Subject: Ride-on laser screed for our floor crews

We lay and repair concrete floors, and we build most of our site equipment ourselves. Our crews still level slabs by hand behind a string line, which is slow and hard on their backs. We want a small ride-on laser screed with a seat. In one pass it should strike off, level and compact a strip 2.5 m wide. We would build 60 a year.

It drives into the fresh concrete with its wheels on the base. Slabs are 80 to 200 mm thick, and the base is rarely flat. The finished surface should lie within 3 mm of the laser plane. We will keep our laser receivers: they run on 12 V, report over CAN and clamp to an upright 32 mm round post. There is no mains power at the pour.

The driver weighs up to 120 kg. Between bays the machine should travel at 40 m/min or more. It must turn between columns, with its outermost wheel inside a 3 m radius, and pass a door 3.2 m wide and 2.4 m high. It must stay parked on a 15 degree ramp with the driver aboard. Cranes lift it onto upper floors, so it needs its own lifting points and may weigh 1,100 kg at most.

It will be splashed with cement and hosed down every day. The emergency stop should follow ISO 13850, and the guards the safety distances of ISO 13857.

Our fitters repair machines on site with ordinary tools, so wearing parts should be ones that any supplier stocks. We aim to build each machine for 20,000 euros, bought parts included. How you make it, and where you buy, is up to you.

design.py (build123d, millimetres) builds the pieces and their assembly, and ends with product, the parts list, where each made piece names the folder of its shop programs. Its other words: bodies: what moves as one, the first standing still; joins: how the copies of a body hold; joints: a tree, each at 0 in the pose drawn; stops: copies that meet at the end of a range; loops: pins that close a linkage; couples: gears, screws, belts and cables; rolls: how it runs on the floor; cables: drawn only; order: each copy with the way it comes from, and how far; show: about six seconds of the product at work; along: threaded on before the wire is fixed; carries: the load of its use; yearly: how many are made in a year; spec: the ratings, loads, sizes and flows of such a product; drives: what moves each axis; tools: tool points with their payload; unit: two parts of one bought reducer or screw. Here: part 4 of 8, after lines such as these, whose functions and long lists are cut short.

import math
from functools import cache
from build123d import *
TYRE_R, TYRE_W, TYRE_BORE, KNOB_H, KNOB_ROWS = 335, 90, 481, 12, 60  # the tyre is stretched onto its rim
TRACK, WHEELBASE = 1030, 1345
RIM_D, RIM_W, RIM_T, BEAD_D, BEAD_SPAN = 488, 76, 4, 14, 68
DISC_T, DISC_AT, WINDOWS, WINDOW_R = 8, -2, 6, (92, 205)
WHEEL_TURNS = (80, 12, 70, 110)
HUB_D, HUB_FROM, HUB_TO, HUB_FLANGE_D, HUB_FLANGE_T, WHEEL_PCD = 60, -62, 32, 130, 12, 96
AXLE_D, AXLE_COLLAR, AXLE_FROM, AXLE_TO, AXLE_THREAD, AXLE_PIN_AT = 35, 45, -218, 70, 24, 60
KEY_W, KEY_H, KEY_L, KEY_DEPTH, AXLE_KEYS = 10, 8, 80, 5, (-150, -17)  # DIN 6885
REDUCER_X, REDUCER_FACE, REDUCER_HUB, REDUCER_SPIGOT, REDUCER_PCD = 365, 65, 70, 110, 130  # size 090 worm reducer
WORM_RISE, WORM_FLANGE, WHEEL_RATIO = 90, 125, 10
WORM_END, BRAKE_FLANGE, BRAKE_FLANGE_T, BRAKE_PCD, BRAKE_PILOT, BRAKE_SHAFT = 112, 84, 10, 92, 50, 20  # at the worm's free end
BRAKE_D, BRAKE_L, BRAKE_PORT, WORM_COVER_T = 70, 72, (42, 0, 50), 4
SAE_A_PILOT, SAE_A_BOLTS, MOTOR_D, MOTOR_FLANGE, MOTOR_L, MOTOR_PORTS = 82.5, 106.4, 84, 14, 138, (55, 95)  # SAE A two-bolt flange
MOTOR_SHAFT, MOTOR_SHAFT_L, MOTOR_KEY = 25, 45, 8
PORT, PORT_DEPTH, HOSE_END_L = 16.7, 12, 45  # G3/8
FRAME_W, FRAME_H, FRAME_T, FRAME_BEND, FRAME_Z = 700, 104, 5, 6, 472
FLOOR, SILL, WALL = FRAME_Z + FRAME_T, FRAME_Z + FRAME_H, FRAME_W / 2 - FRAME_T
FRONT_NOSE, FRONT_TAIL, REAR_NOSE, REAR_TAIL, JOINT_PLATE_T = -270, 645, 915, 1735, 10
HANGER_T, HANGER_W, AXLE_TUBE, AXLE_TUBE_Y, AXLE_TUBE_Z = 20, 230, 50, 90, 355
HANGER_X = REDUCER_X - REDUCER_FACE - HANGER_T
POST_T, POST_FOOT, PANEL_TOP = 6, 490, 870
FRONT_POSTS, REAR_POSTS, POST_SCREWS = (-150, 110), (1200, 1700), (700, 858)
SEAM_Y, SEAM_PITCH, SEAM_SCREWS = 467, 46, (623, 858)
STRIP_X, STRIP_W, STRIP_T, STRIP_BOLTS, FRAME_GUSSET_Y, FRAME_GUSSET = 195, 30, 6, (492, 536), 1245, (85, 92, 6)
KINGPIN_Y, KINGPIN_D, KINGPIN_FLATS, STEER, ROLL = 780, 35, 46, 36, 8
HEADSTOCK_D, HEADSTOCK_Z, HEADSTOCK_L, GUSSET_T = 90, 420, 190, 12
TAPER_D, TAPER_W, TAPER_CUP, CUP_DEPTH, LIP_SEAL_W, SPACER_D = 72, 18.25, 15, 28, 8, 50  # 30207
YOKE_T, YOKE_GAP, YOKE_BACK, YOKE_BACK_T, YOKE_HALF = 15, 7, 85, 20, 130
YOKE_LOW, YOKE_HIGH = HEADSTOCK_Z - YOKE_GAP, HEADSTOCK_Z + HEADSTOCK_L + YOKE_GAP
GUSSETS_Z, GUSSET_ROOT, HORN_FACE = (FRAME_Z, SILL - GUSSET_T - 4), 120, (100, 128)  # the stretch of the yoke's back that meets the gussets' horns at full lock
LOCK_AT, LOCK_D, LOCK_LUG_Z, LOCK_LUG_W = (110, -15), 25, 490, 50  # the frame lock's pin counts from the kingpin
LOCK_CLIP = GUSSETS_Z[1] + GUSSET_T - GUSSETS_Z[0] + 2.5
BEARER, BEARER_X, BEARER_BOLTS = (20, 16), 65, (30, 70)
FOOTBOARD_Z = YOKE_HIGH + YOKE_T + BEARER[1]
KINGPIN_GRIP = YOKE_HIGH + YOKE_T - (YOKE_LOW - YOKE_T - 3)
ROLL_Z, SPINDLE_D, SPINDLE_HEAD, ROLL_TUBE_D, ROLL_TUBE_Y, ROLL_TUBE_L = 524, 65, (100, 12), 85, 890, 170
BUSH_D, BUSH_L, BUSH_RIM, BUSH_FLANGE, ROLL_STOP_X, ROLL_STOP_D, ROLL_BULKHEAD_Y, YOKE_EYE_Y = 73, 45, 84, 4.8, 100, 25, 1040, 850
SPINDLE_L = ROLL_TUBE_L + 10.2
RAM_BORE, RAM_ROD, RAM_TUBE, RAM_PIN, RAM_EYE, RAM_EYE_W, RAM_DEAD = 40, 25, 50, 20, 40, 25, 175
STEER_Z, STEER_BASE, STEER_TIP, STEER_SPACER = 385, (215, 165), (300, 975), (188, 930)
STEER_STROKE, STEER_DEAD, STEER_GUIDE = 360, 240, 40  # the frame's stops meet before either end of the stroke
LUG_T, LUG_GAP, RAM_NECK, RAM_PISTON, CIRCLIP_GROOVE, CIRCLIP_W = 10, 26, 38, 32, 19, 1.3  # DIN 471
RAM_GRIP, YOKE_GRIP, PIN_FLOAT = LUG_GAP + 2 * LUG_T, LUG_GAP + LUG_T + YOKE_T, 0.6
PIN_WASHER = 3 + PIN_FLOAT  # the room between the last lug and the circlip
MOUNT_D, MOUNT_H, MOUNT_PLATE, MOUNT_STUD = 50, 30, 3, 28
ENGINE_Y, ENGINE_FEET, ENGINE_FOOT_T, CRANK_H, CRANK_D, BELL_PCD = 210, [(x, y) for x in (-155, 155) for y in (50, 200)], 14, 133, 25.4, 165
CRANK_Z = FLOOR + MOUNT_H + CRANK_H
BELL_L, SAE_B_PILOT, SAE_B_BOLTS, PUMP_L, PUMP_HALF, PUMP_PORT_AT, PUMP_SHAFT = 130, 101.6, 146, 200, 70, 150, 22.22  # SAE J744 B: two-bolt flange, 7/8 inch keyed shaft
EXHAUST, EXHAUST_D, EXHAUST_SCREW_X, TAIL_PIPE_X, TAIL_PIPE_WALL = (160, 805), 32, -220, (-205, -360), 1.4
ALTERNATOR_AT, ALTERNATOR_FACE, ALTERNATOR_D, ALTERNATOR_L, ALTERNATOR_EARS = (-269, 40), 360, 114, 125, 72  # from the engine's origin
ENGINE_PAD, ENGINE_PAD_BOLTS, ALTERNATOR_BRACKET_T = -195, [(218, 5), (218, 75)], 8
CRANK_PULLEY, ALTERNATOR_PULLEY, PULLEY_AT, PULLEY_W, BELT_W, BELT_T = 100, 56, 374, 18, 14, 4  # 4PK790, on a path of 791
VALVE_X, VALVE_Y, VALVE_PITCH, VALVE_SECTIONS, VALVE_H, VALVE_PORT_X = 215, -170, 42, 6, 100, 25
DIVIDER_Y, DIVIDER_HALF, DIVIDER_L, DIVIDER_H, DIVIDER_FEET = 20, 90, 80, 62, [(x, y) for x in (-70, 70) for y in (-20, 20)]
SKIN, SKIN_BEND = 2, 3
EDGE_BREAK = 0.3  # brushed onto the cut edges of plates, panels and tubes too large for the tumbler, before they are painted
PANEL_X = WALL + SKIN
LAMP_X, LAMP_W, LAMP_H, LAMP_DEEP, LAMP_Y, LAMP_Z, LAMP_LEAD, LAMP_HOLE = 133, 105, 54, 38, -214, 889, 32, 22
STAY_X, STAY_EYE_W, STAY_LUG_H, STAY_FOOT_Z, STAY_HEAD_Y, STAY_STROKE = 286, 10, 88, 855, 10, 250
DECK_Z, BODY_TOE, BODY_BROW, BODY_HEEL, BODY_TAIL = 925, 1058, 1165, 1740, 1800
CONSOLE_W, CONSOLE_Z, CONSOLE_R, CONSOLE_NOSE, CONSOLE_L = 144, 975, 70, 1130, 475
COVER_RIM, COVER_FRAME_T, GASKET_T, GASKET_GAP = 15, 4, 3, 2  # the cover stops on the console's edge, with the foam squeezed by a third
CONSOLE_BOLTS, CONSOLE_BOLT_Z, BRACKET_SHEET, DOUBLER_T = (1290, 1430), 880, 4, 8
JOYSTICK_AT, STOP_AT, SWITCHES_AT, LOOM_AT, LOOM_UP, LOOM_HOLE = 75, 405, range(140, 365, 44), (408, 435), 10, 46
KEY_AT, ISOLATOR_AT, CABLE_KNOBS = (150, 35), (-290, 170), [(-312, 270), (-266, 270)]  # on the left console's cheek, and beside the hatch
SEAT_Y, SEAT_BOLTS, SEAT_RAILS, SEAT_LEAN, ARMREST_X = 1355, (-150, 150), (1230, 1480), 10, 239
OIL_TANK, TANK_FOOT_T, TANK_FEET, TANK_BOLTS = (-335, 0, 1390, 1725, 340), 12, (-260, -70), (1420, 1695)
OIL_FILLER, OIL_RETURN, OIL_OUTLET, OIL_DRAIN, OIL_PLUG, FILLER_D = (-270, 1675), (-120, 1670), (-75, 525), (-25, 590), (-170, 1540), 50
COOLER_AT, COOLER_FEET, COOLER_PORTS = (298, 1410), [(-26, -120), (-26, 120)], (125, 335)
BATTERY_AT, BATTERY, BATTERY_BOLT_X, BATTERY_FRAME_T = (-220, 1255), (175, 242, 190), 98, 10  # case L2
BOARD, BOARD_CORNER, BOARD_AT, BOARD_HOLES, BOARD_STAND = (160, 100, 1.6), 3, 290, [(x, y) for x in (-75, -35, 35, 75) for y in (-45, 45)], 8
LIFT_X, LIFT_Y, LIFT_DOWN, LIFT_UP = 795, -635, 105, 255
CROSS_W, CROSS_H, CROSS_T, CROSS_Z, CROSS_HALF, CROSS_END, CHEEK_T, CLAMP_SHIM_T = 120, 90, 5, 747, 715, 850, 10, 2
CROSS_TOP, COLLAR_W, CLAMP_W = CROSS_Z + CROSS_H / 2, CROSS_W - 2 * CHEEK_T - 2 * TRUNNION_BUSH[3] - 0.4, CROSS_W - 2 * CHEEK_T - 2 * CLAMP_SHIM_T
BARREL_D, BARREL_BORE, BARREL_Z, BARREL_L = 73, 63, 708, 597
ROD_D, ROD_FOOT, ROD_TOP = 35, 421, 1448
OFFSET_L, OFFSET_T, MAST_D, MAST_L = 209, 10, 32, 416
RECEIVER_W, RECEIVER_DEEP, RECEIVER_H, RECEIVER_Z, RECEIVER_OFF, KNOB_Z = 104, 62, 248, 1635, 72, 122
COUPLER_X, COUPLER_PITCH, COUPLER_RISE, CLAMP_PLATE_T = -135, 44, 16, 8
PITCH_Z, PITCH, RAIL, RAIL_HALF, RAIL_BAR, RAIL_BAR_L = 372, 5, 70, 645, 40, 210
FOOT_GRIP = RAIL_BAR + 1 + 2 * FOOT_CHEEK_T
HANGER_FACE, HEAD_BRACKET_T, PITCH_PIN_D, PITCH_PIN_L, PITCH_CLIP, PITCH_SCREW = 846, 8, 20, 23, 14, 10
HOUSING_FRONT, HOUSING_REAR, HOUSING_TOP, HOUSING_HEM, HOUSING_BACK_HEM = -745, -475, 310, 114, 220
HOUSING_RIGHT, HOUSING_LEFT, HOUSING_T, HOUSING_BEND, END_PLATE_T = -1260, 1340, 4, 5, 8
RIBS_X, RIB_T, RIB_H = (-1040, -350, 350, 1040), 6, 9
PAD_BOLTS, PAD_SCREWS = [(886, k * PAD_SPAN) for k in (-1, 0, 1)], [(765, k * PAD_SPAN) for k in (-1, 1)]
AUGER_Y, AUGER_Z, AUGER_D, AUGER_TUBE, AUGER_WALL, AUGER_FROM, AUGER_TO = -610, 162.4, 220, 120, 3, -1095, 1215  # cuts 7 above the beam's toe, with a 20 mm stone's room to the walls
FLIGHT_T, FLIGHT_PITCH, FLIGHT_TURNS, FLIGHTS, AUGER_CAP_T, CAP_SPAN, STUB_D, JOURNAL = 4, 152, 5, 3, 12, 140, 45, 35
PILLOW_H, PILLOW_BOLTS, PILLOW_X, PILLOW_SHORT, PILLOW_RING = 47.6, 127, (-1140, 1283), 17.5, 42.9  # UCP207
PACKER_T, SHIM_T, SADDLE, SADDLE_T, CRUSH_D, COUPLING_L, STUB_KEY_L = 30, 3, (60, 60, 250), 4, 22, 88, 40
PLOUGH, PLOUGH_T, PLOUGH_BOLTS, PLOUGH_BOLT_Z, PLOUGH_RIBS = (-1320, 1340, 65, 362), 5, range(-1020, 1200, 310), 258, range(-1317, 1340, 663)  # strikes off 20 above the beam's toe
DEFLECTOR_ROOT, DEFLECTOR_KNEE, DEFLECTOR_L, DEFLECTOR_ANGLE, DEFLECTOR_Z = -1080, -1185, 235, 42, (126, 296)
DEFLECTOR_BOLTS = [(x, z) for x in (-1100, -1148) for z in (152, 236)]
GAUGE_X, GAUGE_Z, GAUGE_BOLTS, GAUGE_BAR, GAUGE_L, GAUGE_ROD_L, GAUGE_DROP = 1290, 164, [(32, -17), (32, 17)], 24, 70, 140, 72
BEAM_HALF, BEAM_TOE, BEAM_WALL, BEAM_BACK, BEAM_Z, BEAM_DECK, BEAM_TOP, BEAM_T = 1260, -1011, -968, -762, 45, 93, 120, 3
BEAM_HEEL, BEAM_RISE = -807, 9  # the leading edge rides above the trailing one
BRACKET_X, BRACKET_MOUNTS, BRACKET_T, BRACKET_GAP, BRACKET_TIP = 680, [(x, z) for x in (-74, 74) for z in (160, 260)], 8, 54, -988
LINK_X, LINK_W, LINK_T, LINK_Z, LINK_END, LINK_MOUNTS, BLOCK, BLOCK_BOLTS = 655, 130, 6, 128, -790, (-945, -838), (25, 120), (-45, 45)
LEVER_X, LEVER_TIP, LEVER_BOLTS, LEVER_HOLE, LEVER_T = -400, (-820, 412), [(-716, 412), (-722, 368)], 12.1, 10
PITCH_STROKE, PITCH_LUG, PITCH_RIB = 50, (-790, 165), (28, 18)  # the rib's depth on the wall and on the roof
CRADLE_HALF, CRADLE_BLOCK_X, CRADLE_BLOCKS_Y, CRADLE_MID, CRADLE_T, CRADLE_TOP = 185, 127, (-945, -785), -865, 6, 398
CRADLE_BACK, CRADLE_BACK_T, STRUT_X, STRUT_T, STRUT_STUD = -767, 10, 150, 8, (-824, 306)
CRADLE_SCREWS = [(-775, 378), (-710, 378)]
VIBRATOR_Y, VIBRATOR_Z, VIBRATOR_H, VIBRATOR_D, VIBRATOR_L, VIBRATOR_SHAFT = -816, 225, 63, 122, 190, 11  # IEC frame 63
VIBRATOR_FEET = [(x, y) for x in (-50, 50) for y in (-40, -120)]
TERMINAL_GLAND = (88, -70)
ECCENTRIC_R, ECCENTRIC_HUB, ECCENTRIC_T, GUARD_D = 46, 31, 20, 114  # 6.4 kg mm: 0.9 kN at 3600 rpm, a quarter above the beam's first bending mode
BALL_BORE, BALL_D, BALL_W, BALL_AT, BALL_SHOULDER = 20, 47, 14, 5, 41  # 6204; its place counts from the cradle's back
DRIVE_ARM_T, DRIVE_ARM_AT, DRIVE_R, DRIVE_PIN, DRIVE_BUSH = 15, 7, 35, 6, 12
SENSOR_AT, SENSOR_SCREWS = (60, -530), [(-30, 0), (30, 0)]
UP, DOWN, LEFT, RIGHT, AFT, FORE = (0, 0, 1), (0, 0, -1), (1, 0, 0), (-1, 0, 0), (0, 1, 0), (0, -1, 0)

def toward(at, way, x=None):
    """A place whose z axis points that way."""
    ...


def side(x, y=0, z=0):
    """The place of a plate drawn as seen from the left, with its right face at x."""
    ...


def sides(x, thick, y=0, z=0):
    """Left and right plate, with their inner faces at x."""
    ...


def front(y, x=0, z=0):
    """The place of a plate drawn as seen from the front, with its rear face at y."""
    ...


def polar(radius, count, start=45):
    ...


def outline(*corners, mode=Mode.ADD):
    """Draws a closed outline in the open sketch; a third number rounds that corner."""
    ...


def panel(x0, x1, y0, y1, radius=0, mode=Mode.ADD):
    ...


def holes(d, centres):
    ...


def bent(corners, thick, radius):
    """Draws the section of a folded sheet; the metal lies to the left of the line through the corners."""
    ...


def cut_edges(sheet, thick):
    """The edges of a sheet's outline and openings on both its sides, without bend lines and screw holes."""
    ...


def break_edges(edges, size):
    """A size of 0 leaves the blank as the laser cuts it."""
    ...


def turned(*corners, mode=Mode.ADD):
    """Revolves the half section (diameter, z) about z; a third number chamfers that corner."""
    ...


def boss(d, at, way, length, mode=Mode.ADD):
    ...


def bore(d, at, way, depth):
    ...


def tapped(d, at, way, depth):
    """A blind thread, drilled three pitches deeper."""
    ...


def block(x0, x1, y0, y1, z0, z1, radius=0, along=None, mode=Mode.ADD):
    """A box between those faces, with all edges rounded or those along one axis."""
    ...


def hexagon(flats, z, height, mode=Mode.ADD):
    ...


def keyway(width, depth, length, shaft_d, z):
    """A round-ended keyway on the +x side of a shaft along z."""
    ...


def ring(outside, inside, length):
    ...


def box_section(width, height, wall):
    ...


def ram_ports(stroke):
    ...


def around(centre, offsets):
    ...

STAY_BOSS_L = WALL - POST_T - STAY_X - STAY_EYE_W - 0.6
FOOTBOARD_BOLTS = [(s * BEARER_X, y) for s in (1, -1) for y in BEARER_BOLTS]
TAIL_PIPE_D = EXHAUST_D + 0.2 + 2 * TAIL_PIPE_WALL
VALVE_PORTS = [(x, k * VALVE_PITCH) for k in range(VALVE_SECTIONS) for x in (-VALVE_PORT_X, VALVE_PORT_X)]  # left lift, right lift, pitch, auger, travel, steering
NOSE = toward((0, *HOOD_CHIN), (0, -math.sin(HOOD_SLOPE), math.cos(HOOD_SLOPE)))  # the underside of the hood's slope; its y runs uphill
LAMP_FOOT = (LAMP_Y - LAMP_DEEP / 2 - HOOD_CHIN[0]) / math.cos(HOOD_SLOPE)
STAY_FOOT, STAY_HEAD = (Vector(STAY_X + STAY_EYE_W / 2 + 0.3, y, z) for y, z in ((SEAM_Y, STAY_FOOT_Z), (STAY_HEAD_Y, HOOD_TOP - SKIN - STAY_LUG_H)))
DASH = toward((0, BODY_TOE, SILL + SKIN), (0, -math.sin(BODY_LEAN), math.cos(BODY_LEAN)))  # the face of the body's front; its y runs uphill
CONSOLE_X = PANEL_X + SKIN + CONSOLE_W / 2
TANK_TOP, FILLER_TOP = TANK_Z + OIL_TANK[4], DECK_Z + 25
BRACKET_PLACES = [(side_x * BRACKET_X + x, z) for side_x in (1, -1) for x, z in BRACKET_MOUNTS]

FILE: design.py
@cache
def make_housing_rib():
    nose, top = HOUSING_FRONT - RIB_H, HOUSING_TOP + RIB_H
    with BuildPart() as rib:
        with BuildSketch():
            outline((HOUSING_FRONT, HOUSING_HEM + 16), (HOUSING_FRONT, HOUSING_TOP, HOUSING_T + HOUSING_BEND), (HOUSING_REAR - 4, HOUSING_TOP), (HOUSING_REAR - 4, top), (nose, top, 18), (nose, HOUSING_HEM + 22))
        extrude(amount=RIB_T / 2, both=True)
    return rib.part


@cache
def make_motor_plate():
    with BuildPart() as plate:
        with BuildSketch():
            outline(*[(y - AUGER_Y, z - AUGER_Z, r) for y, z, r in ((HOUSING_FRONT, HOUSING_HEM, 0), (AUGER_Y, AUGER_Z - 86, 60), (HOUSING_REAR, HOUSING_HEM + 20, 20), (HOUSING_REAR, HOUSING_TOP, 9), (HOUSING_FRONT, HOUSING_TOP, 9))])
            for d, places in ((SAE_A_PILOT + 1, [(0, 0)]), (13, polar(SAE_A_BOLTS / 2, 2, 0))):  # SAE A, in slots: the motor follows the shimmed auger before its bolts are tightened
                with Locations(*places):
                    SlotCenterToCenter(4 * SHIM_T, d, rotation=90, mode=Mode.SUBTRACT)
        extrude(amount=END_PLATE_T)
    return plate.part


@cache
def make_saddle():
    width, height, length = SADDLE
    with BuildPart() as saddle:
        with BuildSketch(Plane.XZ):
            box_section(width, height, SADDLE_T)
        extrude(amount=length / 2, both=True)
        for y in (-1, 1):
            bore(15, (0, y * PILLOW_BOLTS / 2, height / 2), DOWN, SADDLE_T)
            bore(CRUSH_D + 0.5, (0, y * PILLOW_BOLTS / 2, -height / 2), UP, SADDLE_T)
    return saddle.part


def make_crush_tube():
    return ring(CRUSH_D, CRUSH_D - 6, SADDLE[1] - SADDLE_T)


@cache
def packing(thick):
    with BuildPart() as packer:
        with BuildSketch():
            Rectangle(48, 168)
            holes(15, polar(PILLOW_BOLTS / 2, 2, 90))
        extrude(amount=thick)
    return packer.part


def make_packer():
    return packing(PACKER_T)


def make_shim():
    return packing(SHIM_T)


@cache
def make_pillow_housing():
    """UCP207, hanging: the shaft lies along z through the origin, the foot toward +y."""
    with BuildPart() as housing:
        block(-83.5, 83.5, PILLOW_H - 18, PILLOW_H, -24, 24, 14, Axis.Y)
        with BuildSketch():
            Circle(45.4)
            outline((-45.4, 0), (45.4, 0), (51, PILLOW_H - 9), (-51, PILLOW_H - 9))
        extrude(amount=16.5, both=True)
        boss(7, (0, 0, 0), (0.64, -0.77, 0), 52)  # grease nipple
        bore(72, (0, 0, -10), UP, 20)
        bore(62, (0, 0, -17), UP, 34)
        for x in (-1, 1):
            bore(17, (x * PILLOW_BOLTS / 2, PILLOW_H, 0), FORE, 18)
    return housing.part


@cache
def make_pillow_outer_ring():
    with BuildPart() as race:
        turned((46.2, -10), (72, -10), (72, 10), (46.2, 10), (46.2, 5), (54, 5), (54, -5), (46.2, -5))
    return race.part


@cache
def make_pillow_inner_ring():
    with BuildPart() as race:
        turned((JOURNAL, -PILLOW_SHORT), (46.1, -PILLOW_SHORT, 0.6), (46.1, -4.95), (53.9, -4.95), (53.9, 4.95), (46.1, 4.95), (46.1, PILLOW_RING - PILLOW_SHORT, 0.6), (JOURNAL, PILLOW_RING - PILLOW_SHORT))
        bore(8, (0, 0, PILLOW_RING - PILLOW_SHORT - 7), LEFT, 30)
    return race.part


def make_auger_tube():
    with BuildPart() as tube:
        add(ring(AUGER_TUBE, AUGER_TUBE - 2 * AUGER_WALL, AUGER_TO - AUGER_FROM))
        chamfer(tube.edges().filter_by(GeomType.CIRCLE), EDGE_BREAK)
    return tube.part


FLIGHT_R, FLIGHT_DEEP = (AUGER_D + AUGER_TUBE) / 4 + 0.1, (AUGER_D - AUGER_TUBE) / 2


@cache
def make_flight():
    with BuildPart() as flight:
        with BuildLine() as path:
            Helix(FLIGHT_PITCH, FLIGHT_PITCH, FLIGHT_R)
        with BuildSketch(Plane(origin=path.line @ 0, x_dir=LEFT, z_dir=AFT)):
            Rectangle(FLIGHT_DEEP, FLIGHT_T)
        turn = sweep(path=path.line, is_frenet=True)
        with Locations(*[(0, 0, k * FLIGHT_PITCH) for k in range(1, FLIGHT_TURNS)]):
            add(turn, clean=False)
    return flight.part


def make_auger_cap():  # two on each stub, which keep it in line with the tube
    return ring(AUGER_TUBE - 2 * AUGER_WALL - 0.3, STUB_D + 0.3, AUGER_CAP_T)


IDLE_SHOULDER, DRIVE_SHOULDER = PILLOW_X[1] - PILLOW_SHORT - AUGER_TO, AUGER_FROM - PILLOW_X[0] - PILLOW_SHORT
COUPLING_X, STUB_IN = HOUSING_RIGHT - END_PLATE_T + 8.5, CAP_SPAN + AUGER_CAP_T + 8
DRIVE_NECK = AUGER_FROM - COUPLING_X - COUPLING_L
STUB_KEY_AT = DRIVE_NECK + STUB_KEY_L / 2 + 5


@cache
def make_idle_stub():
    end = IDLE_SHOULDER + PILLOW_RING + 8
    with BuildPart() as stub:
        turned((0, -STUB_IN), (STUB_D, -STUB_IN, 1), (STUB_D, IDLE_SHOULDER, 1), (JOURNAL - 0.02, IDLE_SHOULDER), (JOURNAL - 0.02, end, 1.5), (0, end))
        tapped(12, (0, 0, end), DOWN, 20)  # for a puller
    return stub.part


@cache
def make_drive_stub():
    end = DRIVE_NECK + STUB_KEY_L + 9
    with BuildPart() as stub:
        turned((0, -STUB_IN), (STUB_D, -STUB_IN, 1), (STUB_D, DRIVE_SHOULDER, 1), (JOURNAL - 0.02, DRIVE_SHOULDER), (JOURNAL - 0.02, DRIVE_NECK, 1), (MOTOR_SHAFT - 0.03, DRIVE_NECK), (MOTOR_SHAFT - 0.03, end, 1), (0, end))
        keyway(MOTOR_KEY, 4, STUB_KEY_L, MOTOR_SHAFT, STUB_KEY_AT)
    return stub.part


@cache
def make_stub_key():  # DIN 6885 A
    with BuildPart() as key:
        with BuildSketch():
            SlotOverall(STUB_KEY_L, MOTOR_KEY)
        extrude(amount=7)
    return key.part


@cache
def make_chain_coupling():  # two sprockets, a double chain and its cover, drawn as one
    way = MOTOR_SHAFT + 0.02
    with BuildPart() as coupling:
        turned((way, 0, 1), (56, 0, 1), (56, 21), (92, 21, 6), (92, COUPLING_L - 21, 6), (56, COUPLING_L - 21), (56, COUPLING_L, 1), (way, COUPLING_L, 1))
        block(0, MOTOR_SHAFT / 2 + 3.3, -MOTOR_KEY / 2, MOTOR_KEY / 2, 0, COUPLING_L, mode=Mode.SUBTRACT)
    return coupling.part


AUGER_COUPLER_L = 245


@cache
def make_auger_coupler():
    with BuildPart() as coupler:
        turned((8, -11), (PORT, -11, 1), (PORT, 90), (27, 90, 1), (27, 130), (23, 132), (23, 140), (30, 142), (30, 178), (22, 182), (22, 195), (25, 197), (25, AUGER_COUPLER_L - 10), (19, AUGER_COUPLER_L), (8, AUGER_COUPLER_L))
        hexagon(22, 0, 8)
        bore(8, (0, 0, 0), UP, 8)
    return coupler.part


@cache
def make_plough(edge_break=EDGE_BREAK):
    with BuildPart() as plough:
        with BuildSketch():
            panel(*PLOUGH, 8)
            with Locations(*[(x, PLOUGH_BOLT_Z) for x in PLOUGH_BOLTS]):
                SlotOverall(31, 11, rotation=90, mode=Mode.SUBTRACT)  # sets its height
        extrude(amount=PLOUGH_T)
        break_edges(cut_edges(plough, PLOUGH_T), edge_break)
    return plough.part


@cache
def make_plough_rib():
    low, top = PLOUGH[2:]
    with BuildPart() as rib:
        with BuildSketch():
            outline((0, low + 20), (12, low + 20), (38, PLOUGH_BOLT_Z, 30), (20, top + 8, 5), (0, top + 8))
        extrude(amount=RIB_T / 2, both=True)
    return rib.part


BLADE_WAY = Vector(-math.cos(math.radians(DEFLECTOR_ANGLE)), -math.sin(math.radians(DEFLECTOR_ANGLE)))
BLADE_TIP = Vector(DEFLECTOR_KNEE, HOUSING_FRONT) + BLADE_WAY * DEFLECTOR_L
BLADE_FACE = Vector(0, 0, 1).cross(BLADE_WAY)
GAUGES = [front(HOUSING_FRONT, GAUGE_X, GAUGE_Z), toward(BLADE_TIP - BLADE_WAY * 24 + BLADE_FACE * HOUSING_T + (0, 0, GAUGE_Z), tuple(BLADE_FACE), tuple(-BLADE_WAY))]


@cache
def make_deflector():
    with BuildPart() as deflector:
        with BuildSketch(Plane.XY.offset(DEFLECTOR_Z[0])):
            bent([(DEFLECTOR_ROOT, HOUSING_FRONT), (DEFLECTOR_KNEE, HOUSING_FRONT), (BLADE_TIP.X, BLADE_TIP.Y)], HOUSING_T, HOUSING_BEND)
        extrude(amount=DEFLECTOR_Z[1] - DEFLECTOR_Z[0])
        for x, z in DEFLECTOR_BOLTS:
            bore(9, (x, HOUSING_FRONT, z), FORE, HOUSING_T)
        with Locations(GAUGES[1]):
            for x, y in GAUGE_BOLTS:
                bore(6.6, (x, y, 0), DOWN, HOUSING_T)
    return deflector.part


@cache
def make_deflector_web():
    tip = BLADE_TIP + BLADE_FACE * HOUSING_T
    with BuildPart() as web:
        with BuildSketch():
            outline((DEFLECTOR_ROOT, HOUSING_FRONT - 0.5), (DEFLECTOR_KNEE, HOUSING_FRONT - 0.5), (BLADE_TIP.X, BLADE_TIP.Y), (tip.X + 6, tip.Y - 2), (DEFLECTOR_ROOT, HOUSING_FRONT - 14))
        extrude(amount=HOUSING_T)
    return web.part


@cache
def make_gauge_plate():
    with BuildPart() as plate:
        with BuildSketch():
            panel(-17, 45, -30, 30, 5)
            holes(6.6, GAUGE_BOLTS)
        extrude(amount=4)
    return plate.part


@cache
def make_gauge_guide():
    with BuildPart() as guide:
        Box(GAUGE_BAR, GAUGE_BAR, GAUGE_L)
        Cylinder(12.5 / 2, GAUGE_L, mode=Mode.SUBTRACT)
    return guide.part


@cache
def make_gauge_foot():
    with BuildPart() as foot:
        with BuildSketch():
            panel(-16, 42, -16, 14, 5)
            holes(12, [(0, 0)])
        extrude(amount=8)
    return foot.part


@cache
def make_tilt_sensor():
    with BuildPart() as sensor:
        block(-38, 38, -22, 22, 0, 6, 5, Axis.Z)
        block(-22, 22, -22, 22, 0, 28, 5, Axis.Z)
        boss(12, (0, -22, 16), FORE, 12)
        for x, y in SENSOR_SCREWS:
            bore(6.6, (x, y, 0), UP, 6)
    return sensor.part


# ---------------------------------------------------------------- vibrating beam

SOLE = [(BEAM_TOE, BEAM_Z), (BEAM_HEEL, BEAM_Z + BEAM_RISE), (BEAM_BACK, BEAM_DECK - 7), (BEAM_BACK, BEAM_TOP)]
WALL_T = 5
WALL_FOOT = BEAM_Z + BEAM_T + BEAM_RISE * (BEAM_WALL + WALL_T - BEAM_TOE) / (BEAM_HEEL - BEAM_TOE) + 0.01
LINK_BOLT, LINK_BOLTS = 8, [(x, 104) for x in BLOCK_BOLTS]  # a ring spanner passes between their nuts and the deck


@cache
def make_beam_sole(edge_break=EDGE_BREAK):
    with BuildPart() as sole:
        with BuildSketch(Plane.YZ):
            bent(SOLE, BEAM_T, 3)
        extrude(amount=BEAM_HALF - BEAM_T, both=True)
        break_edges(cut_edges(sole, BEAM_T).filter_by(Axis.X), edge_break)  # the ends are welded
    return sole.part


@cache
def make_beam_wall(edge_break=EDGE_BREAK):
    with BuildPart() as wall:
        with BuildSketch():
            panel(BEAM_T - BEAM_HALF, BEAM_HALF - BEAM_T, WALL_FOOT, BEAM_TOP)
            holes(LINK_BOLT + 1, [(s * LINK_X + x, z) for s in (1, -1) for x, z in LINK_BOLTS])
        extrude(amount=WALL_T)
        break_edges(cut_edges(wall, WALL_T).group_by(Axis.Y)[-1], edge_break)  # the top; foot and ends are welded
    return wall.part


@cache
def make_beam_deck():
    with BuildPart() as deck:
        with BuildSketch():
            panel(BEAM_T - BEAM_HALF, BEAM_HALF - BEAM_T, BEAM_WALL + WALL_T, BEAM_BACK - BEAM_T)
            holes(6, [(0, CRADLE_MID)])  # vents the box for welding
        extrude(amount=BEAM_T)
    return deck.part


@cache
def make_beam_cap():
    with BuildPart() as cap:
        with BuildSketch():
            outline(SOLE[0], (*SOLE[1], 6), SOLE[2], (BEAM_BACK, BEAM_DECK), (BEAM_WALL + WALL_T, BEAM_DECK), (BEAM_WALL + WALL_T, BEAM_TOP), (BEAM_WALL, BEAM_TOP), (BEAM_WALL, WALL_FOOT), (BEAM_TOE, BEAM_Z + BEAM_T))
        extrude(amount=BEAM_T)
    return cap.part


@cache
def make_beam_block():
    width, length = BLOCK
    with BuildPart() as bar:
        block(-length / 2, length / 2, -width / 2, width / 2, 0, LINK_Z - BEAM_DECK)
        for x in BLOCK_BOLTS:
            tapped(10, (x, 0, LINK_Z - BEAM_DECK), DOWN, 22)
    return bar.part


BLOCK_Y = LINK_END - BLOCK[0] / 2 - 2


@cache
def link(offset):
    """Bridges the beam; the bracket's mounts lie offset from its middle."""
    with BuildPart() as bridge:
        with BuildSketch(Plane.YZ):
            bent([(BEAM_WALL, 84), (BEAM_WALL, LINK_Z), (LINK_END, LINK_Z)], LINK_T, 7.5)
        extrude(amount=LINK_W / 2, both=True)
        for x, z in LINK_BOLTS:
            bore(LINK_BOLT + 1, (x, BEAM_WALL, z), FORE, LINK_T)
        for x, y in [(x, BLOCK_Y) for x in BLOCK_BOLTS] + [(offset, y) for y in LINK_MOUNTS]:
            bore(11, (x, y, LINK_Z), UP, LINK_T)
    return bridge.part


def make_left_link():
    return link(BRACKET_X - LINK_X)


def make_right_link():
    return link(LINK_X - BRACKET_X)


BRACKET_FACE, BRACKET_SOLE = HOUSING_FRONT - MOUNT_H - BRACKET_T, LINK_Z + LINK_T + MOUNT_H


@cache
def make_bracket_plate():
    with BuildPart() as plate:
        with BuildSketch():
            panel(-98, 98, 137, 284, 18)
            holes(11, BRACKET_MOUNTS)
        extrude(amount=BRACKET_T)
    return plate.part


@cache
def make_bracket_gusset():
    with BuildPart() as gusset:
        with BuildSketch():
            outline((BRACKET_FACE, 278), (BRACKET_FACE - 14, 278), (BRACKET_TIP, BRACKET_SOLE + 20), (BRACKET_TIP, BRACKET_SOLE), (BRACKET_FACE - 42, BRACKET_SOLE, 15), (BRACKET_FACE - 8, 146), (BRACKET_FACE, 146))
        extrude(amount=LINK_T)
    return gusset.part


@cache
def make_bracket_sole():
    with BuildPart() as sole:
        with BuildSketch():
            panel(-BRACKET_GAP / 2, BRACKET_GAP / 2, BRACKET_TIP, BRACKET_FACE)
            holes(11, [(0, y) for y in LINK_MOUNTS])
        extrude(amount=LINK_T)
    return sole.part


CRADLE_FLOOR = LINK_Z + CRADLE_T
CRADLE_BLOCKS = [(s * CRADLE_BLOCK_X, y) for s in (1, -1) for y in CRADLE_BLOCKS_Y]
CRADLE_BOLTS = [(x + along, y) for x, y in CRADLE_BLOCKS for along in BLOCK_BOLTS]


@cache
def make_cradle_base(edge_break=EDGE_BREAK):
    with BuildPart() as base:
        with BuildSketch():
            panel(-CRADLE_HALF, CRADLE_HALF, BEAM_WALL, CRADLE_BACK + CRADLE_BACK_T, 8)
            holes(11, CRADLE_BOLTS)
        extrude(amount=CRADLE_T)
        break_edges(cut_edges(base, CRADLE_T), edge_break)
    return base.part


SEAT_BAR_H = VIBRATOR_Z - VIBRATOR_H - CRADLE_FLOOR


@cache
def make_cradle_seat():
    """One of the two bars under the vibrator's feet."""
    with BuildPart() as seat:
        block(-BLOCK[0] / 2, BLOCK[0] / 2, -BLOCK[1] - 20, -20, 0, SEAT_BAR_H)
        for _, y in VIBRATOR_FEET[:2]:
            tapped(6, (0, y, SEAT_BAR_H), DOWN, 12)
    return seat.part


@cache
def make_cradle_back():
    with BuildPart() as back:
        with BuildSketch():
            panel(-STRUT_X, STRUT_X, CRADLE_FLOOR, 355)
            holes(BALL_BORE + 0.3, [(0, VIBRATOR_Z)])
        extrude(amount=CRADLE_BACK_T)
    return back.part


@cache
def make_cradle_strut():
    low, top, back, rear = CRADLE_FLOOR, CRADLE_TOP - 8, CRADLE_BACK + CRADLE_BACK_T, CRADLE_SCREWS[1][0] + 20
    with BuildPart() as strut:
        with BuildSketch():
            outline((BEAM_WALL + 12, low), (BEAM_WALL + 56, low), (CRADLE_BACK - 47, 285, 4), (CRADLE_BACK - 35, low), (back, low), (back, 360, 10), (rear, 360, 8), (rear, top, 8), (CRADLE_BACK - 27, top, 6))
            holes(8, CRADLE_SCREWS)
            holes(11, [STRUT_STUD])
        extrude(amount=STRUT_T)
    return strut.part


@cache
def make_cradle_roof(edge_break=EDGE_BREAK):
    half = STRUT_X + STRUT_T + 3
    with BuildPart() as roof:
        with BuildSketch(Plane.XZ.offset(-CRADLE_SCREWS[0][0] + 20)):
            bent([(half, 362), (half, CRADLE_TOP), (-half, CRADLE_TOP), (-half, 362)], 3, 3)
        extrude(amount=CRADLE_SCREWS[0][0] - CRADLE_SCREWS[1][0] - 40)
        for y, z in CRADLE_SCREWS:
            bore(9, (-half, y, z), LEFT, 2 * half)
        break_edges(cut_edges(roof, 3), edge_break)
    return roof.part


def make_eccentric_guard():
    return ring(GUARD_D, GUARD_D - 6, CRADLE_BACK - VIBRATOR_Y - 1)


@cache
def make_eccentric_pin():
    """Stands out of the cradle's back along z."""
    seat, groove = BALL_BORE + 0.01, BALL_AT + BALL_W  # k5
    with BuildPart() as pin:
        turned((0, -CRADLE_BACK_T), (BALL_BORE, -CRADLE_BACK_T, 3), (BALL_BORE, 0), (26, 0), (26, BALL_AT, 0.5), (seat, BALL_AT), (seat, groove), (CIRCLIP_GROOVE, groove),
               (CIRCLIP_GROOVE, groove + CIRCLIP_W), (seat, groove + CIRCLIP_W), (seat, groove + 5, 1), (0, groove + 5))
    return pin.part


def make_ball_inner_ring():
    return ring(28.6, BALL_BORE, BALL_W)


def make_ball_outer_ring():
    return ring(BALL_D, 29.2, BALL_W)


@cache
def make_eccentric():  # runs on its own bearing, which lies in its middle plane
    with BuildPart() as weight:
        with BuildSketch():
            Circle(ECCENTRIC_R)
            panel(0, ECCENTRIC_R, -ECCENTRIC_R, ECCENTRIC_R, mode=Mode.SUBTRACT)
            Circle(ECCENTRIC_HUB)
            holes(BALL_SHOULDER, [(0, 0)])
            holes(DRIVE_BUSH, [(-DRIVE_R, 0)])
        extrude(amount=ECCENTRIC_T)
        bore(BALL_D - 0.02, (0, 0, 0), UP, (ECCENTRIC_T + BALL_W) / 2)  # N7
    return weight.part


def make_drive_bush():
    return ring(DRIVE_BUSH + 0.6, DRIVE_PIN - 0.3, 15)


@cache
def make_drive_arm():  # balanced, so that the motor's shaft bears torque alone
    with BuildPart() as arm:
        with BuildSketch():
            SlotCenterToCenter(2 * DRIVE_R, 18)
            Circle(20)
            holes(VIBRATOR_SHAFT + 0.02, [(0, 0)])
            panel(0, VIBRATOR_SHAFT / 2 + 1.8, -2, 2, mode=Mode.SUBTRACT)
            holes(DRIVE_PIN, [(-DRIVE_R, 0)])
        extrude(amount=DRIVE_ARM_T)
        bore(6, (0, 0, DRIVE_ARM_T / 2), AFT, 20)
    return arm.part


@cache
def make_vibrator_case():
    """The shaft lies along +z with its shoulder at the origin; the feet are toward -y."""
    with BuildPart() as case:
        turned((0, -140), (106, -140), (106, -20), (116, -20), (116, -8, 3), (50, -8), (50, -2), (0, -2))
        with BuildSketch(Plane.XY.offset(-20)):
            with PolarLocations(VIBRATOR_D / 2 - 6, 30):
                Rectangle(12, 3)
        extrude(amount=-120)
        for x in (-1, 1):
            block(min(x * 30, x * 62), max(x * 30, x * 62), -VIBRATOR_H, 8 - VIBRATOR_H, -132, -28)
            block(x * 34 - 4, x * 34 + 4, -VIBRATOR_H, -36, -132, -28)
        block(-35, 35, 45, 72, -85, -22)
        for x, z in VIBRATOR_FEET:
            bore(7, (x, -VIBRATOR_H, z), AFT, 8)
            bore(13, (x, 8 - VIBRATOR_H, z), AFT, 22)
        bore(15.1, (0, 0, 0), DOWN, 140)
        bore(56, (0, 0, -35), DOWN, 80)
    return case.part


@cache
def make_vibrator_cowl():
    with BuildPart() as cowl:
        turned((0, -VIBRATOR_L), (VIBRATOR_D, -VIBRATOR_L, 9), (VIBRATOR_D, -140), (104, -140), (VIBRATOR_D - 5, -150), (VIBRATOR_D - 5, 3 - VIBRATOR_L, 8), (0, 3 - VIBRATOR_L))
        for x, y in polar(VIBRATOR_D / 2 - 1, 4):
            boss(7, (x, y, -146), (x, y, 0), 3.5)  # its screws
        with BuildSketch(Plane.XY.offset(-VIBRATOR_L)):
            with PolarLocations(37, 20):
                Rectangle(20, 5)
            with PolarLocations(19, 10):
                Rectangle(9, 5)
        extrude(amount=3, mode=Mode.SUBTRACT)
    return cowl.part


@cache
def make_terminal_box():
    with BuildPart() as box:
        block(-56, 56, 72, 140, -95, 5, 8)
        block(-58, 58, 114, 120, -97, 7, 9, Axis.Y)  # the lid's rim
        boss(22, (-64, *TERMINAL_GLAND), LEFT, 128)  # glands
        boss(16, (56, *TERMINAL_GLAND), LEFT, 45)
    return box.part


@cache
def make_vibrator_plug():
    with BuildPart() as plug:
        turned((0, 0), (34, 0), (46, 8), (46, 42, 3), (34, 46), (30, 66), (18, 70), (0, 70))
    return plug.part


@cache
def make_vibrator_shaft():
    with BuildPart() as shaft:
        turned((0, 23), (VIBRATOR_SHAFT, 23, 0.5), (VIBRATOR_SHAFT, 0), (15, 0), (15, -35.1), (55, -35.1), (55, -114.9), (15, -114.9), (15, -158), (96, -158), (96, -176), (0, -176))
        block(0, VIBRATOR_SHAFT / 2 + 1.5, -2, 2, 3, 19)
    return shaft.part


# ---------------------------------------------------------------- where each copy stands

def within(frames, *places):
    """Those places in each of the frames."""
    return [frame * place for frame in frames for place in places]


def upright(points, z=0):
    return [Pos(x, y, z) for x, y in points]


def inverted(points, z=0):
    return [toward((x, y, z), DOWN) for x, y in points]


def outward(x, points):
    """Screws in both flanks, with their heads at x."""
    return [toward((s * x, y, z), (s, 0, 0)) for s in (1, -1) for y, z in points]


def inward(x, points):
    return [toward((s * x, y, z), (-s, 0, 0)) for s in (1, -1) for y, z in points]


def ram_frame(base, tip, pin):
    way = (Vector(tip) - Vector(base)).normalized()
    return toward(base, tuple(way.cross(Vector(pin))), tuple(way))


FLIP, ABOUT = Rot(180, 0, 0), Rot(0, 0, 180)
HOME, BOTH = [Pos(0, 0, 0)], (1, -1)
CORNERS = [(s, y) for y in (0, WHEELBASE) for s in BOTH]  # front left, front right, rear left, rear right
WHEELS = [toward((s * TRACK / 2, y, TYRE_R), (s, 0, 0)) * Rot(0, 0, turn) for (s, y), turn in zip(CORNERS, WHEEL_TURNS)]
AXLES = [Pos(0, 0, TYRE_R), Pos(0, WHEELBASE, TYRE_R) * ABOUT]
MOTORS = [toward((s * REDUCER_X, abs(y - WORM_FLANGE), TYRE_R + WORM_RISE), AFT if y else FORE, (-s, 0, 0)) for s, y in CORNERS]
MOTOR_HOSES = [toward((MOTOR_D / 2, 0, -z), LEFT) for z in MOTOR_PORTS]
MOTOR_SCREWS = inverted(polar(SAE_A_BOLTS / 2, 2, 0), -MOTOR_FLANGE)
WORM_ENDS = within(MOTORS, Pos(0, 0, WORM_FLANGE + WORM_END))
BRAKES, WORM_COVERS = WORM_ENDS[:2], WORM_ENDS[2:]

KINGPIN = Pos(0, KINGPIN_Y, 0)
LOCK = KINGPIN * Pos(*LOCK_AT, GUSSETS_Z[0]) * Rot(0, 0, 180 - STEER)
HEADSTOCK_ENDS = [KINGPIN * Pos(0, 0, HEADSTOCK_Z), KINGPIN * Pos(0, 0, HEADSTOCK_Z + HEADSTOCK_L) * FLIP]
YOKE_FACE, NUT_SEAT = KINGPIN_Y + YOKE_BACK + YOKE_BACK_T, YOKE_HIGH + YOKE_T - KINGPIN_GRIP
SPINDLE, ROLL_TUBE = toward((0, YOKE_FACE, ROLL_Z), AFT), toward((0, ROLL_TUBE_Y, ROLL_Z), AFT, UP)
LUG_TOP, LUG_FOOT = STEER_Z + LUG_GAP / 2, STEER_Z - LUG_GAP / 2 - LUG_T
STEERING_RAM, STEER_OUT = ram_frame((*STEER_BASE, STEER_Z), (*STEER_TIP, STEER_Z), DOWN), math.dist(STEER_BASE, STEER_TIP) - STEER_DEAD - STEER_STROKE
STEERING_PINS = [Pos(*STEER_BASE, LUG_TOP + LUG_T), Pos(*STEER_TIP, YOKE_LOW)]

ENGINE, DRIVE_END, PUMP = Pos(0, ENGINE_Y, CRANK_Z), front(ENGINE_Y, 0, CRANK_Z), front(ENGINE_Y - BELL_L, 0, CRANK_Z)
ENGINE_MOUNTS = upright(around((0, ENGINE_Y), ENGINE_FEET), FLOOR)
ALTERNATOR = ENGINE * toward((ALTERNATOR_AT[0], ALTERNATOR_FACE, ALTERNATOR_AT[1]), AFT)
ALTERNATOR_SEATS = within([ALTERNATOR], *upright(polar(ALTERNATOR_EARS, 2, 90), ALTERNATOR_BRACKET_T))
VALVES, DIVIDER = Pos(VALVE_X, VALVE_Y, FLOOR), Pos(0, DIVIDER_Y, FRAME_Z)
STEERING_DROPS = [(120, 152), (152, 146)]  # where the steering's hoses pass the floor

STEERING_ELBOWS = [VALVES * Pos(x, y, VALVE_H) * Rot(0, 0, math.degrees(math.atan2(drop[1] - VALVE_Y - y, drop[0] - VALVE_X - x))) for (x, y), drop in zip(VALVE_PORTS[-2:], STEERING_DROPS)]
LAMPS = [NOSE * Pos(s * LAMP_X, LAMP_FOOT, SKIN) for s in BOTH]
STAY_WAY, STAY_BOSS = tuple((STAY_HEAD - STAY_FOOT).normalized()), side(WALL - POST_T - STAY_BOSS_L, SEAM_Y, STAY_FOOT_Z)

CONSOLES = [Pos(s * CONSOLE_X, CONSOLE_NOSE, CONSOLE_Z) for s in BOTH]
CONSOLE_COVERS = [CONSOLES[0] * side(CONSOLE_W / 2), CONSOLES[1] * side(-CONSOLE_W / 2 - SKIN)]
CONSOLE_CHEEKS = [CONSOLES[0] * side(-CONSOLE_W / 2 - SKIN), CONSOLES[1] * side(CONSOLE_W / 2)]
COVER_SEAT = CONSOLE_X + CONSOLE_W / 2 - GASKET_GAP
CONSOLE_BOLT_POINTS = [(s * CONSOLE_X, y) for s in BOTH for y in CONSOLE_BOLTS]
JOYSTICKS = within(CONSOLES, Pos(0, JOYSTICK_AT, CONSOLE_R))
SWITCHES, STOP = [CONSOLES[1] * Pos(0, y, CONSOLE_R) for y in SWITCHES_AT], CONSOLES[0] * Pos(0, STOP_AT, CONSOLE_R)
KEY_SWITCH, ISOLATOR, KNOBS = CONSOLES[0] * toward((-CONSOLE_W / 2 - SKIN, *KEY_AT), RIGHT), DASH * Pos(ISOLATOR_AT), within([DASH], *upright(CABLE_KNOBS))
UNDER_SKIN = Pos(0, 0, -SKIN) * FLIP
CONTROLLER = toward((-PANEL_X - BOARD_STAND, CONSOLE_NOSE + BOARD_AT, CONSOLE_Z), RIGHT, FORE)
SEAT, FILTER, COOLER = Pos(0, SEAT_Y, DECK_Z), Pos(*OIL_RETURN, TANK_TOP + 18), Pos(*COOLER_AT, FLOOR)
TANK_OUTLET, TANK_DRAIN, BATTERY_TOP = front(OIL_TANK[2], *OIL_OUTLET), front(OIL_TANK[2], *OIL_DRAIN), FLOOR + BATTERY[2]

LIFTS = [Pos(LIFT_X, LIFT_Y, 0), Pos(-LIFT_X, LIFT_Y, 0) * ABOUT]
GLANDS = within(LIFTS, Pos(0, 0, BARREL_Z), Pos(0, 0, BARREL_Z + BARREL_L) * FLIP)
TRUNNIONS = [LIFTS[0] * toward((0, s * CROSS_W / 2, CROSS_Z), (0, s, 0)) for s in BOTH]
FOOT_SIDE = RAIL_BAR / 2 + 0.5
FOOT_PINS = [front(LIFT_Y - FOOT_GRIP / 2, s * LIFT_X, PITCH_Z) for s in BOTH]
MAST_Z = ROD_TOP + OFFSET_T
RECEIVERS = [Pos(s * (LIFT_X + OFFSET_L), LIFT_Y, RECEIVER_Z) for s in BOTH]
STAND, COUPLER_CLAMP = Pos(0, LIFT_Y, CROSS_TOP), Pos(COUPLER_X, LIFT_Y, CROSS_TOP + CLAMP_PLATE_T)

PITCH_PINS = [toward((s * (HANGER_FACE - 0.5), LIFT_Y, PITCH_Z), (s, 0, 0), (0, -4, -3)) for s in BOTH]
PITCH_BASE, PITCH_TIP = (LEVER_X, *LEVER_TIP), (LEVER_X, *PITCH_LUG)
PITCH_RAM, PITCH_OUT = ram_frame(PITCH_BASE, PITCH_TIP, LEFT), math.dist(LEVER_TIP, PITCH_LUG) - RAM_DEAD - PITCH_STROKE
LEVER_SIDE = LUG_GAP / 2 + LEVER_T
RAM_PINS = [STEERING_PINS[0]] + [side(LEVER_X + LEVER_SIDE, *at) for at in (LEVER_TIP, PITCH_LUG)]
UNDER_PINS = [pin * Pos(0, 0, -grip) * FLIP for pins, grip in ((RAM_PINS, RAM_GRIP), (STEERING_PINS[1:], YOKE_GRIP), (FOOT_PINS, FOOT_GRIP)) for pin in pins]
AUGER = toward((0, AUGER_Y, AUGER_Z), LEFT, UP)
AUGER_MOTOR, DRIVE_STUB = AUGER * Pos(0, 0, HOUSING_RIGHT - END_PLATE_T), AUGER * Pos(0, 0, AUGER_FROM) * FLIP
PILLOWS = [toward((PILLOW_X[0], AUGER_Y, AUGER_Z), RIGHT, FORE), side(PILLOW_X[1], AUGER_Y, AUGER_Z)]
PILLOW_TOP = AUGER_Z + PILLOW_H
PAD_SCREW_POINTS = [(s * x, AUGER_Y + y) for s in BOTH for x, y in PAD_SCREWS]
PLOUGH_SCREWS = [toward((x, HOUSING_REAR + PLOUGH_T, PLOUGH_BOLT_Z), AFT) for x in PLOUGH_BOLTS]
GAUGE_POSTS = within(GAUGES, Pos(0, 0, 4 + GAUGE_BAR / 2) * Rot(-90, 0, 0))
BRACKETS = [Pos(s * BRACKET_X, 0, 0) for s in BOTH]
FACE_MOUNTS = [front(HOUSING_FRONT, x, z) for x, z in BRACKET_PLACES]
LINK_MOUNT_PLACES = within(BRACKETS, *[Pos(0, y, LINK_Z + LINK_T) for y in LINK_MOUNTS])
MOUNTS = FACE_MOUNTS + LINK_MOUNT_PLACES
VIBRATOR = toward((0, VIBRATOR_Y, VIBRATOR_Z), AFT, RIGHT)
ECCENTRIC_PIN, DRIVE_ARM = front(CRADLE_BACK, 0, VIBRATOR_Z), VIBRATOR * Pos(0, 0, DRIVE_ARM_AT)
ECCENTRIC = VIBRATOR * Pos(0, 0, CRADLE_BACK - VIBRATOR_Y - BALL_AT - (BALL_W + ECCENTRIC_T) / 2)
STRUT_FACES = outward(STRUT_X + STRUT_T, [STRUT_STUD])
STRAINER = TANK_OUTLET * Pos(0, 0, 18)

PLACES = {
    # wheels
    "Tyre": WHEELS,
    "Rim": within(WHEELS, Pos(0, 0, -RIM_W / 2)),
    "Rim bead": within(WHEELS, Pos(0, 0, -BEAD_SPAN / 2), Pos(0, 0, BEAD_SPAN / 2)),
    "Wheel disc": within(WHEELS, Pos(0, 0, DISC_AT)),
    "Hub": WHEELS,
    "Hub flange": within(WHEELS, Pos(0, 0, DISC_AT - HUB_FLANGE_T)),
    "Wheel bolt": within(WHEELS, *upright(polar(WHEEL_PCD / 2, 4), DISC_AT + DISC_T)),
    "Axle": WHEELS,
    "Axle key": within(WHEELS, *[toward((AXLE_D / 2 - KEY_DEPTH, 0, z), LEFT, UP) for z in AXLE_KEYS]),
    "Hub washer": within(WHEELS, Pos(0, 0, HUB_TO)),
    "Hub nut": within(WHEELS, Pos(0, 0, HUB_TO + 4)),
    "Hub clip": within(WHEELS, Pos(0, 0, AXLE_PIN_AT)),
    "Axle washer": within(WHEELS, Pos(0, 0, AXLE_FROM - 2) * FLIP),
    "Axle bolt": within(WHEELS, Pos(0, 0, AXLE_FROM - 8) * FLIP),
    "Reducer case": [Pos(s * REDUCER_X, y, TYRE_R) * Rot(0, 0, 180 if y else 0) for s, y in CORNERS],
    "Reducer wheel": within(WHEELS, Pos(0, 0, REDUCER_X - TRACK / 2)),
    "Reducer worm": MOTORS,
    "Reducer bolt": [toward((s * HANGER_X, y + along, TYRE_R + up), (-s, 0, 0)) for s, y in CORNERS for along, up in polar(REDUCER_PCD / 2, 4)],
    "Wheel motor": MOTORS,
    "Wheel motor shaft": MOTORS,
    "Wheel motor screw": within(MOTORS, *MOTOR_SCREWS),
    "Wheel hose end": within(MOTORS, *MOTOR_HOSES),
    "Brake case": BRAKES,
    "Brake discs": BRAKES,
    "Brake screw": within(BRAKES, *upright(polar(BRAKE_PCD / 2, 4), BRAKE_FLANGE_T)),
    "Brake hose end": within(BRAKES, toward(BRAKE_PORT, LEFT)),
    "Worm cover": WORM_COVERS,
    "Worm cover screw": within(WORM_COVERS, *upright(polar(BRAKE_PCD / 2, 4), WORM_COVER_T)),
    # frames
    "Front tub": [Pos(0, 0, FRAME_Z)],
    "Bulkhead": [front(FRONT_NOSE)],
    "Front tail plate": [front(FRONT_TAIL + JOINT_PLATE_T)],
    "Tail box": HOME,
    "Front trim": [Pos(0, 0, FRAME_Z)],
    "Ram trim": [Pos(0, 0, FRAME_Z)],
    "Nose trim": [front(FRONT_NOSE)],
    "Rear trim": [Pos(0, 0, FRAME_Z)],
    "Rear tub": [Pos(0, 0, FRAME_Z)],
    "Rear nose plate": [front(REAR_NOSE)],
    "Nose strip": [front(REAR_NOSE - JOINT_PLATE_T, s * STRIP_X) for s in BOTH],
    "Strip bolt": [front(REAR_NOSE - JOINT_PLATE_T - STRIP_T, s * STRIP_X, z) for s in BOTH for z in STRIP_BOLTS],
    "Frame gusset": [toward((s * FRAME_W / 2, FRAME_GUSSET_Y, SILL), (0, -s, 0), (s, 0, 0)) for s in BOTH],
    "Rear tail plate": [front(REAR_TAIL + FRAME_T)],
    "Roll bulkhead": [front(ROLL_BULKHEAD_Y)],
    "Axle hanger": within(AXLES, *sides(HANGER_X, HANGER_T)),
    "Axle tube": within(AXLES, side(0, -AXLE_TUBE_Y, AXLE_TUBE_Z - TYRE_R)),
    "Post": [at for y in FRONT_POSTS + REAR_POSTS for at in sides(WALL - POST_T, POST_T, y, POST_FOOT)],
    "Seam post": sides(WALL - POST_T, POST_T, SEAM_Y, POST_FOOT),
    "Steering web": [front(HANGER_W / 2)],
    "Steering lug": [Pos(*STEER_BASE, z) for z in (LUG_FOOT, LUG_TOP)],
    # centre joint
    "Headstock": HEADSTOCK_ENDS[:1],
    "Headstock gusset": [KINGPIN * Pos(0, 0, z) for z in GUSSETS_Z],
    "Lock pin": [LOCK],
    "Lock clip": [LOCK * Pos(0, 0, LOCK_CLIP)],
    "Grease nipple": [KINGPIN * side(HEADSTOCK_D / 2, 0, HEADSTOCK_Z + HEADSTOCK_L / 2 + 20), ROLL_TUBE * side(ROLL_TUBE_D / 2, 0, ROLL_TUBE_L / 2)],
    "Taper cup": within(HEADSTOCK_ENDS, Pos(0, 0, CUP_DEPTH) * FLIP),
    "Taper cone": within(HEADSTOCK_ENDS, Pos(0, 0, CUP_DEPTH) * FLIP),
    "Lip seal": HEADSTOCK_ENDS,
    "Kingpin spacer": [KINGPIN * Pos(0, 0, YOKE_HIGH) * FLIP],
    "Kingpin sleeve": [KINGPIN * Pos(0, 0, NUT_SEAT)],
    "Kingpin": [KINGPIN * Pos(0, 0, YOKE_HIGH + YOKE_T)],
    "Kingpin washer": [KINGPIN * Pos(0, 0, NUT_SEAT) * FLIP],
    "Pivot nut": [KINGPIN * Pos(0, 0, NUT_SEAT - 4) * FLIP, SPINDLE * Pos(0, 0, SPINDLE_L + 10)],
    "Yoke top": [KINGPIN * Pos(0, 0, YOKE_HIGH)],
    "Kingpin keeper": [KINGPIN * Pos(KINGPIN_FLATS / 2 + 0.5, 0, YOKE_HIGH + YOKE_T)],
    "Yoke arm": [KINGPIN * Pos(0, 0, LUG_TOP)],
    "Yoke back": [front(YOKE_FACE, 0, ROLL_Z)],
    "Yoke jaw": [Pos(*STEER_TIP, LUG_FOOT)],
    "Yoke spacer": [Pos(*STEER_SPACER, LUG_FOOT + LUG_T)],
    "Lock lug": [KINGPIN * Pos(0, 0, LOCK_LUG_Z)],
    "Footboard": [KINGPIN * Pos(0, 0, FOOTBOARD_Z)],
    "Footboard bearer": [KINGPIN * Pos(s * BEARER_X, 0, YOKE_HIGH + YOKE_T) for s in BOTH],
    "Footboard screw": within([KINGPIN], *upright(FOOTBOARD_BOLTS, FOOTBOARD_Z + SKIN)),
    "Roll spindle": [SPINDLE],
    "Roll stop": within([SPINDLE], *upright(polar(ROLL_STOP_X, 2, 0), -YOKE_BACK_T)),
    "Roll tube": [ROLL_TUBE],
    "Roll bush": [ROLL_TUBE, front(ROLL_TUBE_Y + ROLL_TUBE_L, 0, ROLL_Z)],
    "Roll washer": [SPINDLE * Pos(0, 0, SPINDLE_L)],
    "Steering ram barrel": [STEERING_RAM],
    "Steering ram rod": [STEERING_RAM * Pos(STEER_OUT, 0, 0)],
    "Ram pin": RAM_PINS,
    "Yoke pin": STEERING_PINS[1:],
    "Pin washer": within(UNDER_PINS, Pos(0, 0, PIN_FLOAT / 2)),
    "Circlip": within(UNDER_PINS, Pos(0, 0, PIN_WASHER + 0.05)),
    "Ram hose end": [PITCH_RAM * Pos(x, 0, RAM_TUBE / 2 + 10) for x in ram_ports(PITCH_STROKE)],
    "Ram elbow": [STEERING_RAM * Pos(x, 0, RAM_TUBE / 2 + 10) * Rot(0, 0, turn) for x, turn in zip(ram_ports(STEER_STROKE), (90, 160))],
    # power unit and valves
    "Engine mount rubber": ENGINE_MOUNTS,
    "Engine mount nut plate": ENGINE_MOUNTS,
    "Engine mount stud plate": ENGINE_MOUNTS,
    "Engine mount bolt": within(ENGINE_MOUNTS, Pos(0, 0, -FRAME_T) * FLIP),
    "Engine mount nut": within(ENGINE_MOUNTS, Pos(0, 0, MOUNT_H + ENGINE_FOOT_T)),
    "Engine": [ENGINE],
    "Engine cowl": [ENGINE],
    "Silencer": [ENGINE],
    "Heat shield": [ENGINE],
    "Tail pipe": [toward((TAIL_PIPE_X[0], *EXHAUST), RIGHT, UP)],
    "Pipe screw": [Pos(EXHAUST_SCREW_X, EXHAUST[0], EXHAUST[1] + TAIL_PIPE_D / 2)],
    "Crankshaft": [DRIVE_END],
    "Crank pulley": [ENGINE * toward((0, PULLEY_AT, 0), AFT)],
    "Alternator bracket": [ENGINE],
    "Bracket bolt": [ENGINE * toward((ENGINE_PAD - ALTERNATOR_BRACKET_T, y, z), RIGHT) for y, z in ENGINE_PAD_BOLTS],
    "Alternator": [ALTERNATOR],
    "Alternator rotor": [ALTERNATOR],
    "Alternator pulley": [ALTERNATOR * Pos(0, 0, PULLEY_AT - ALTERNATOR_FACE)],
    "Alternator washer": ALTERNATOR_SEATS,
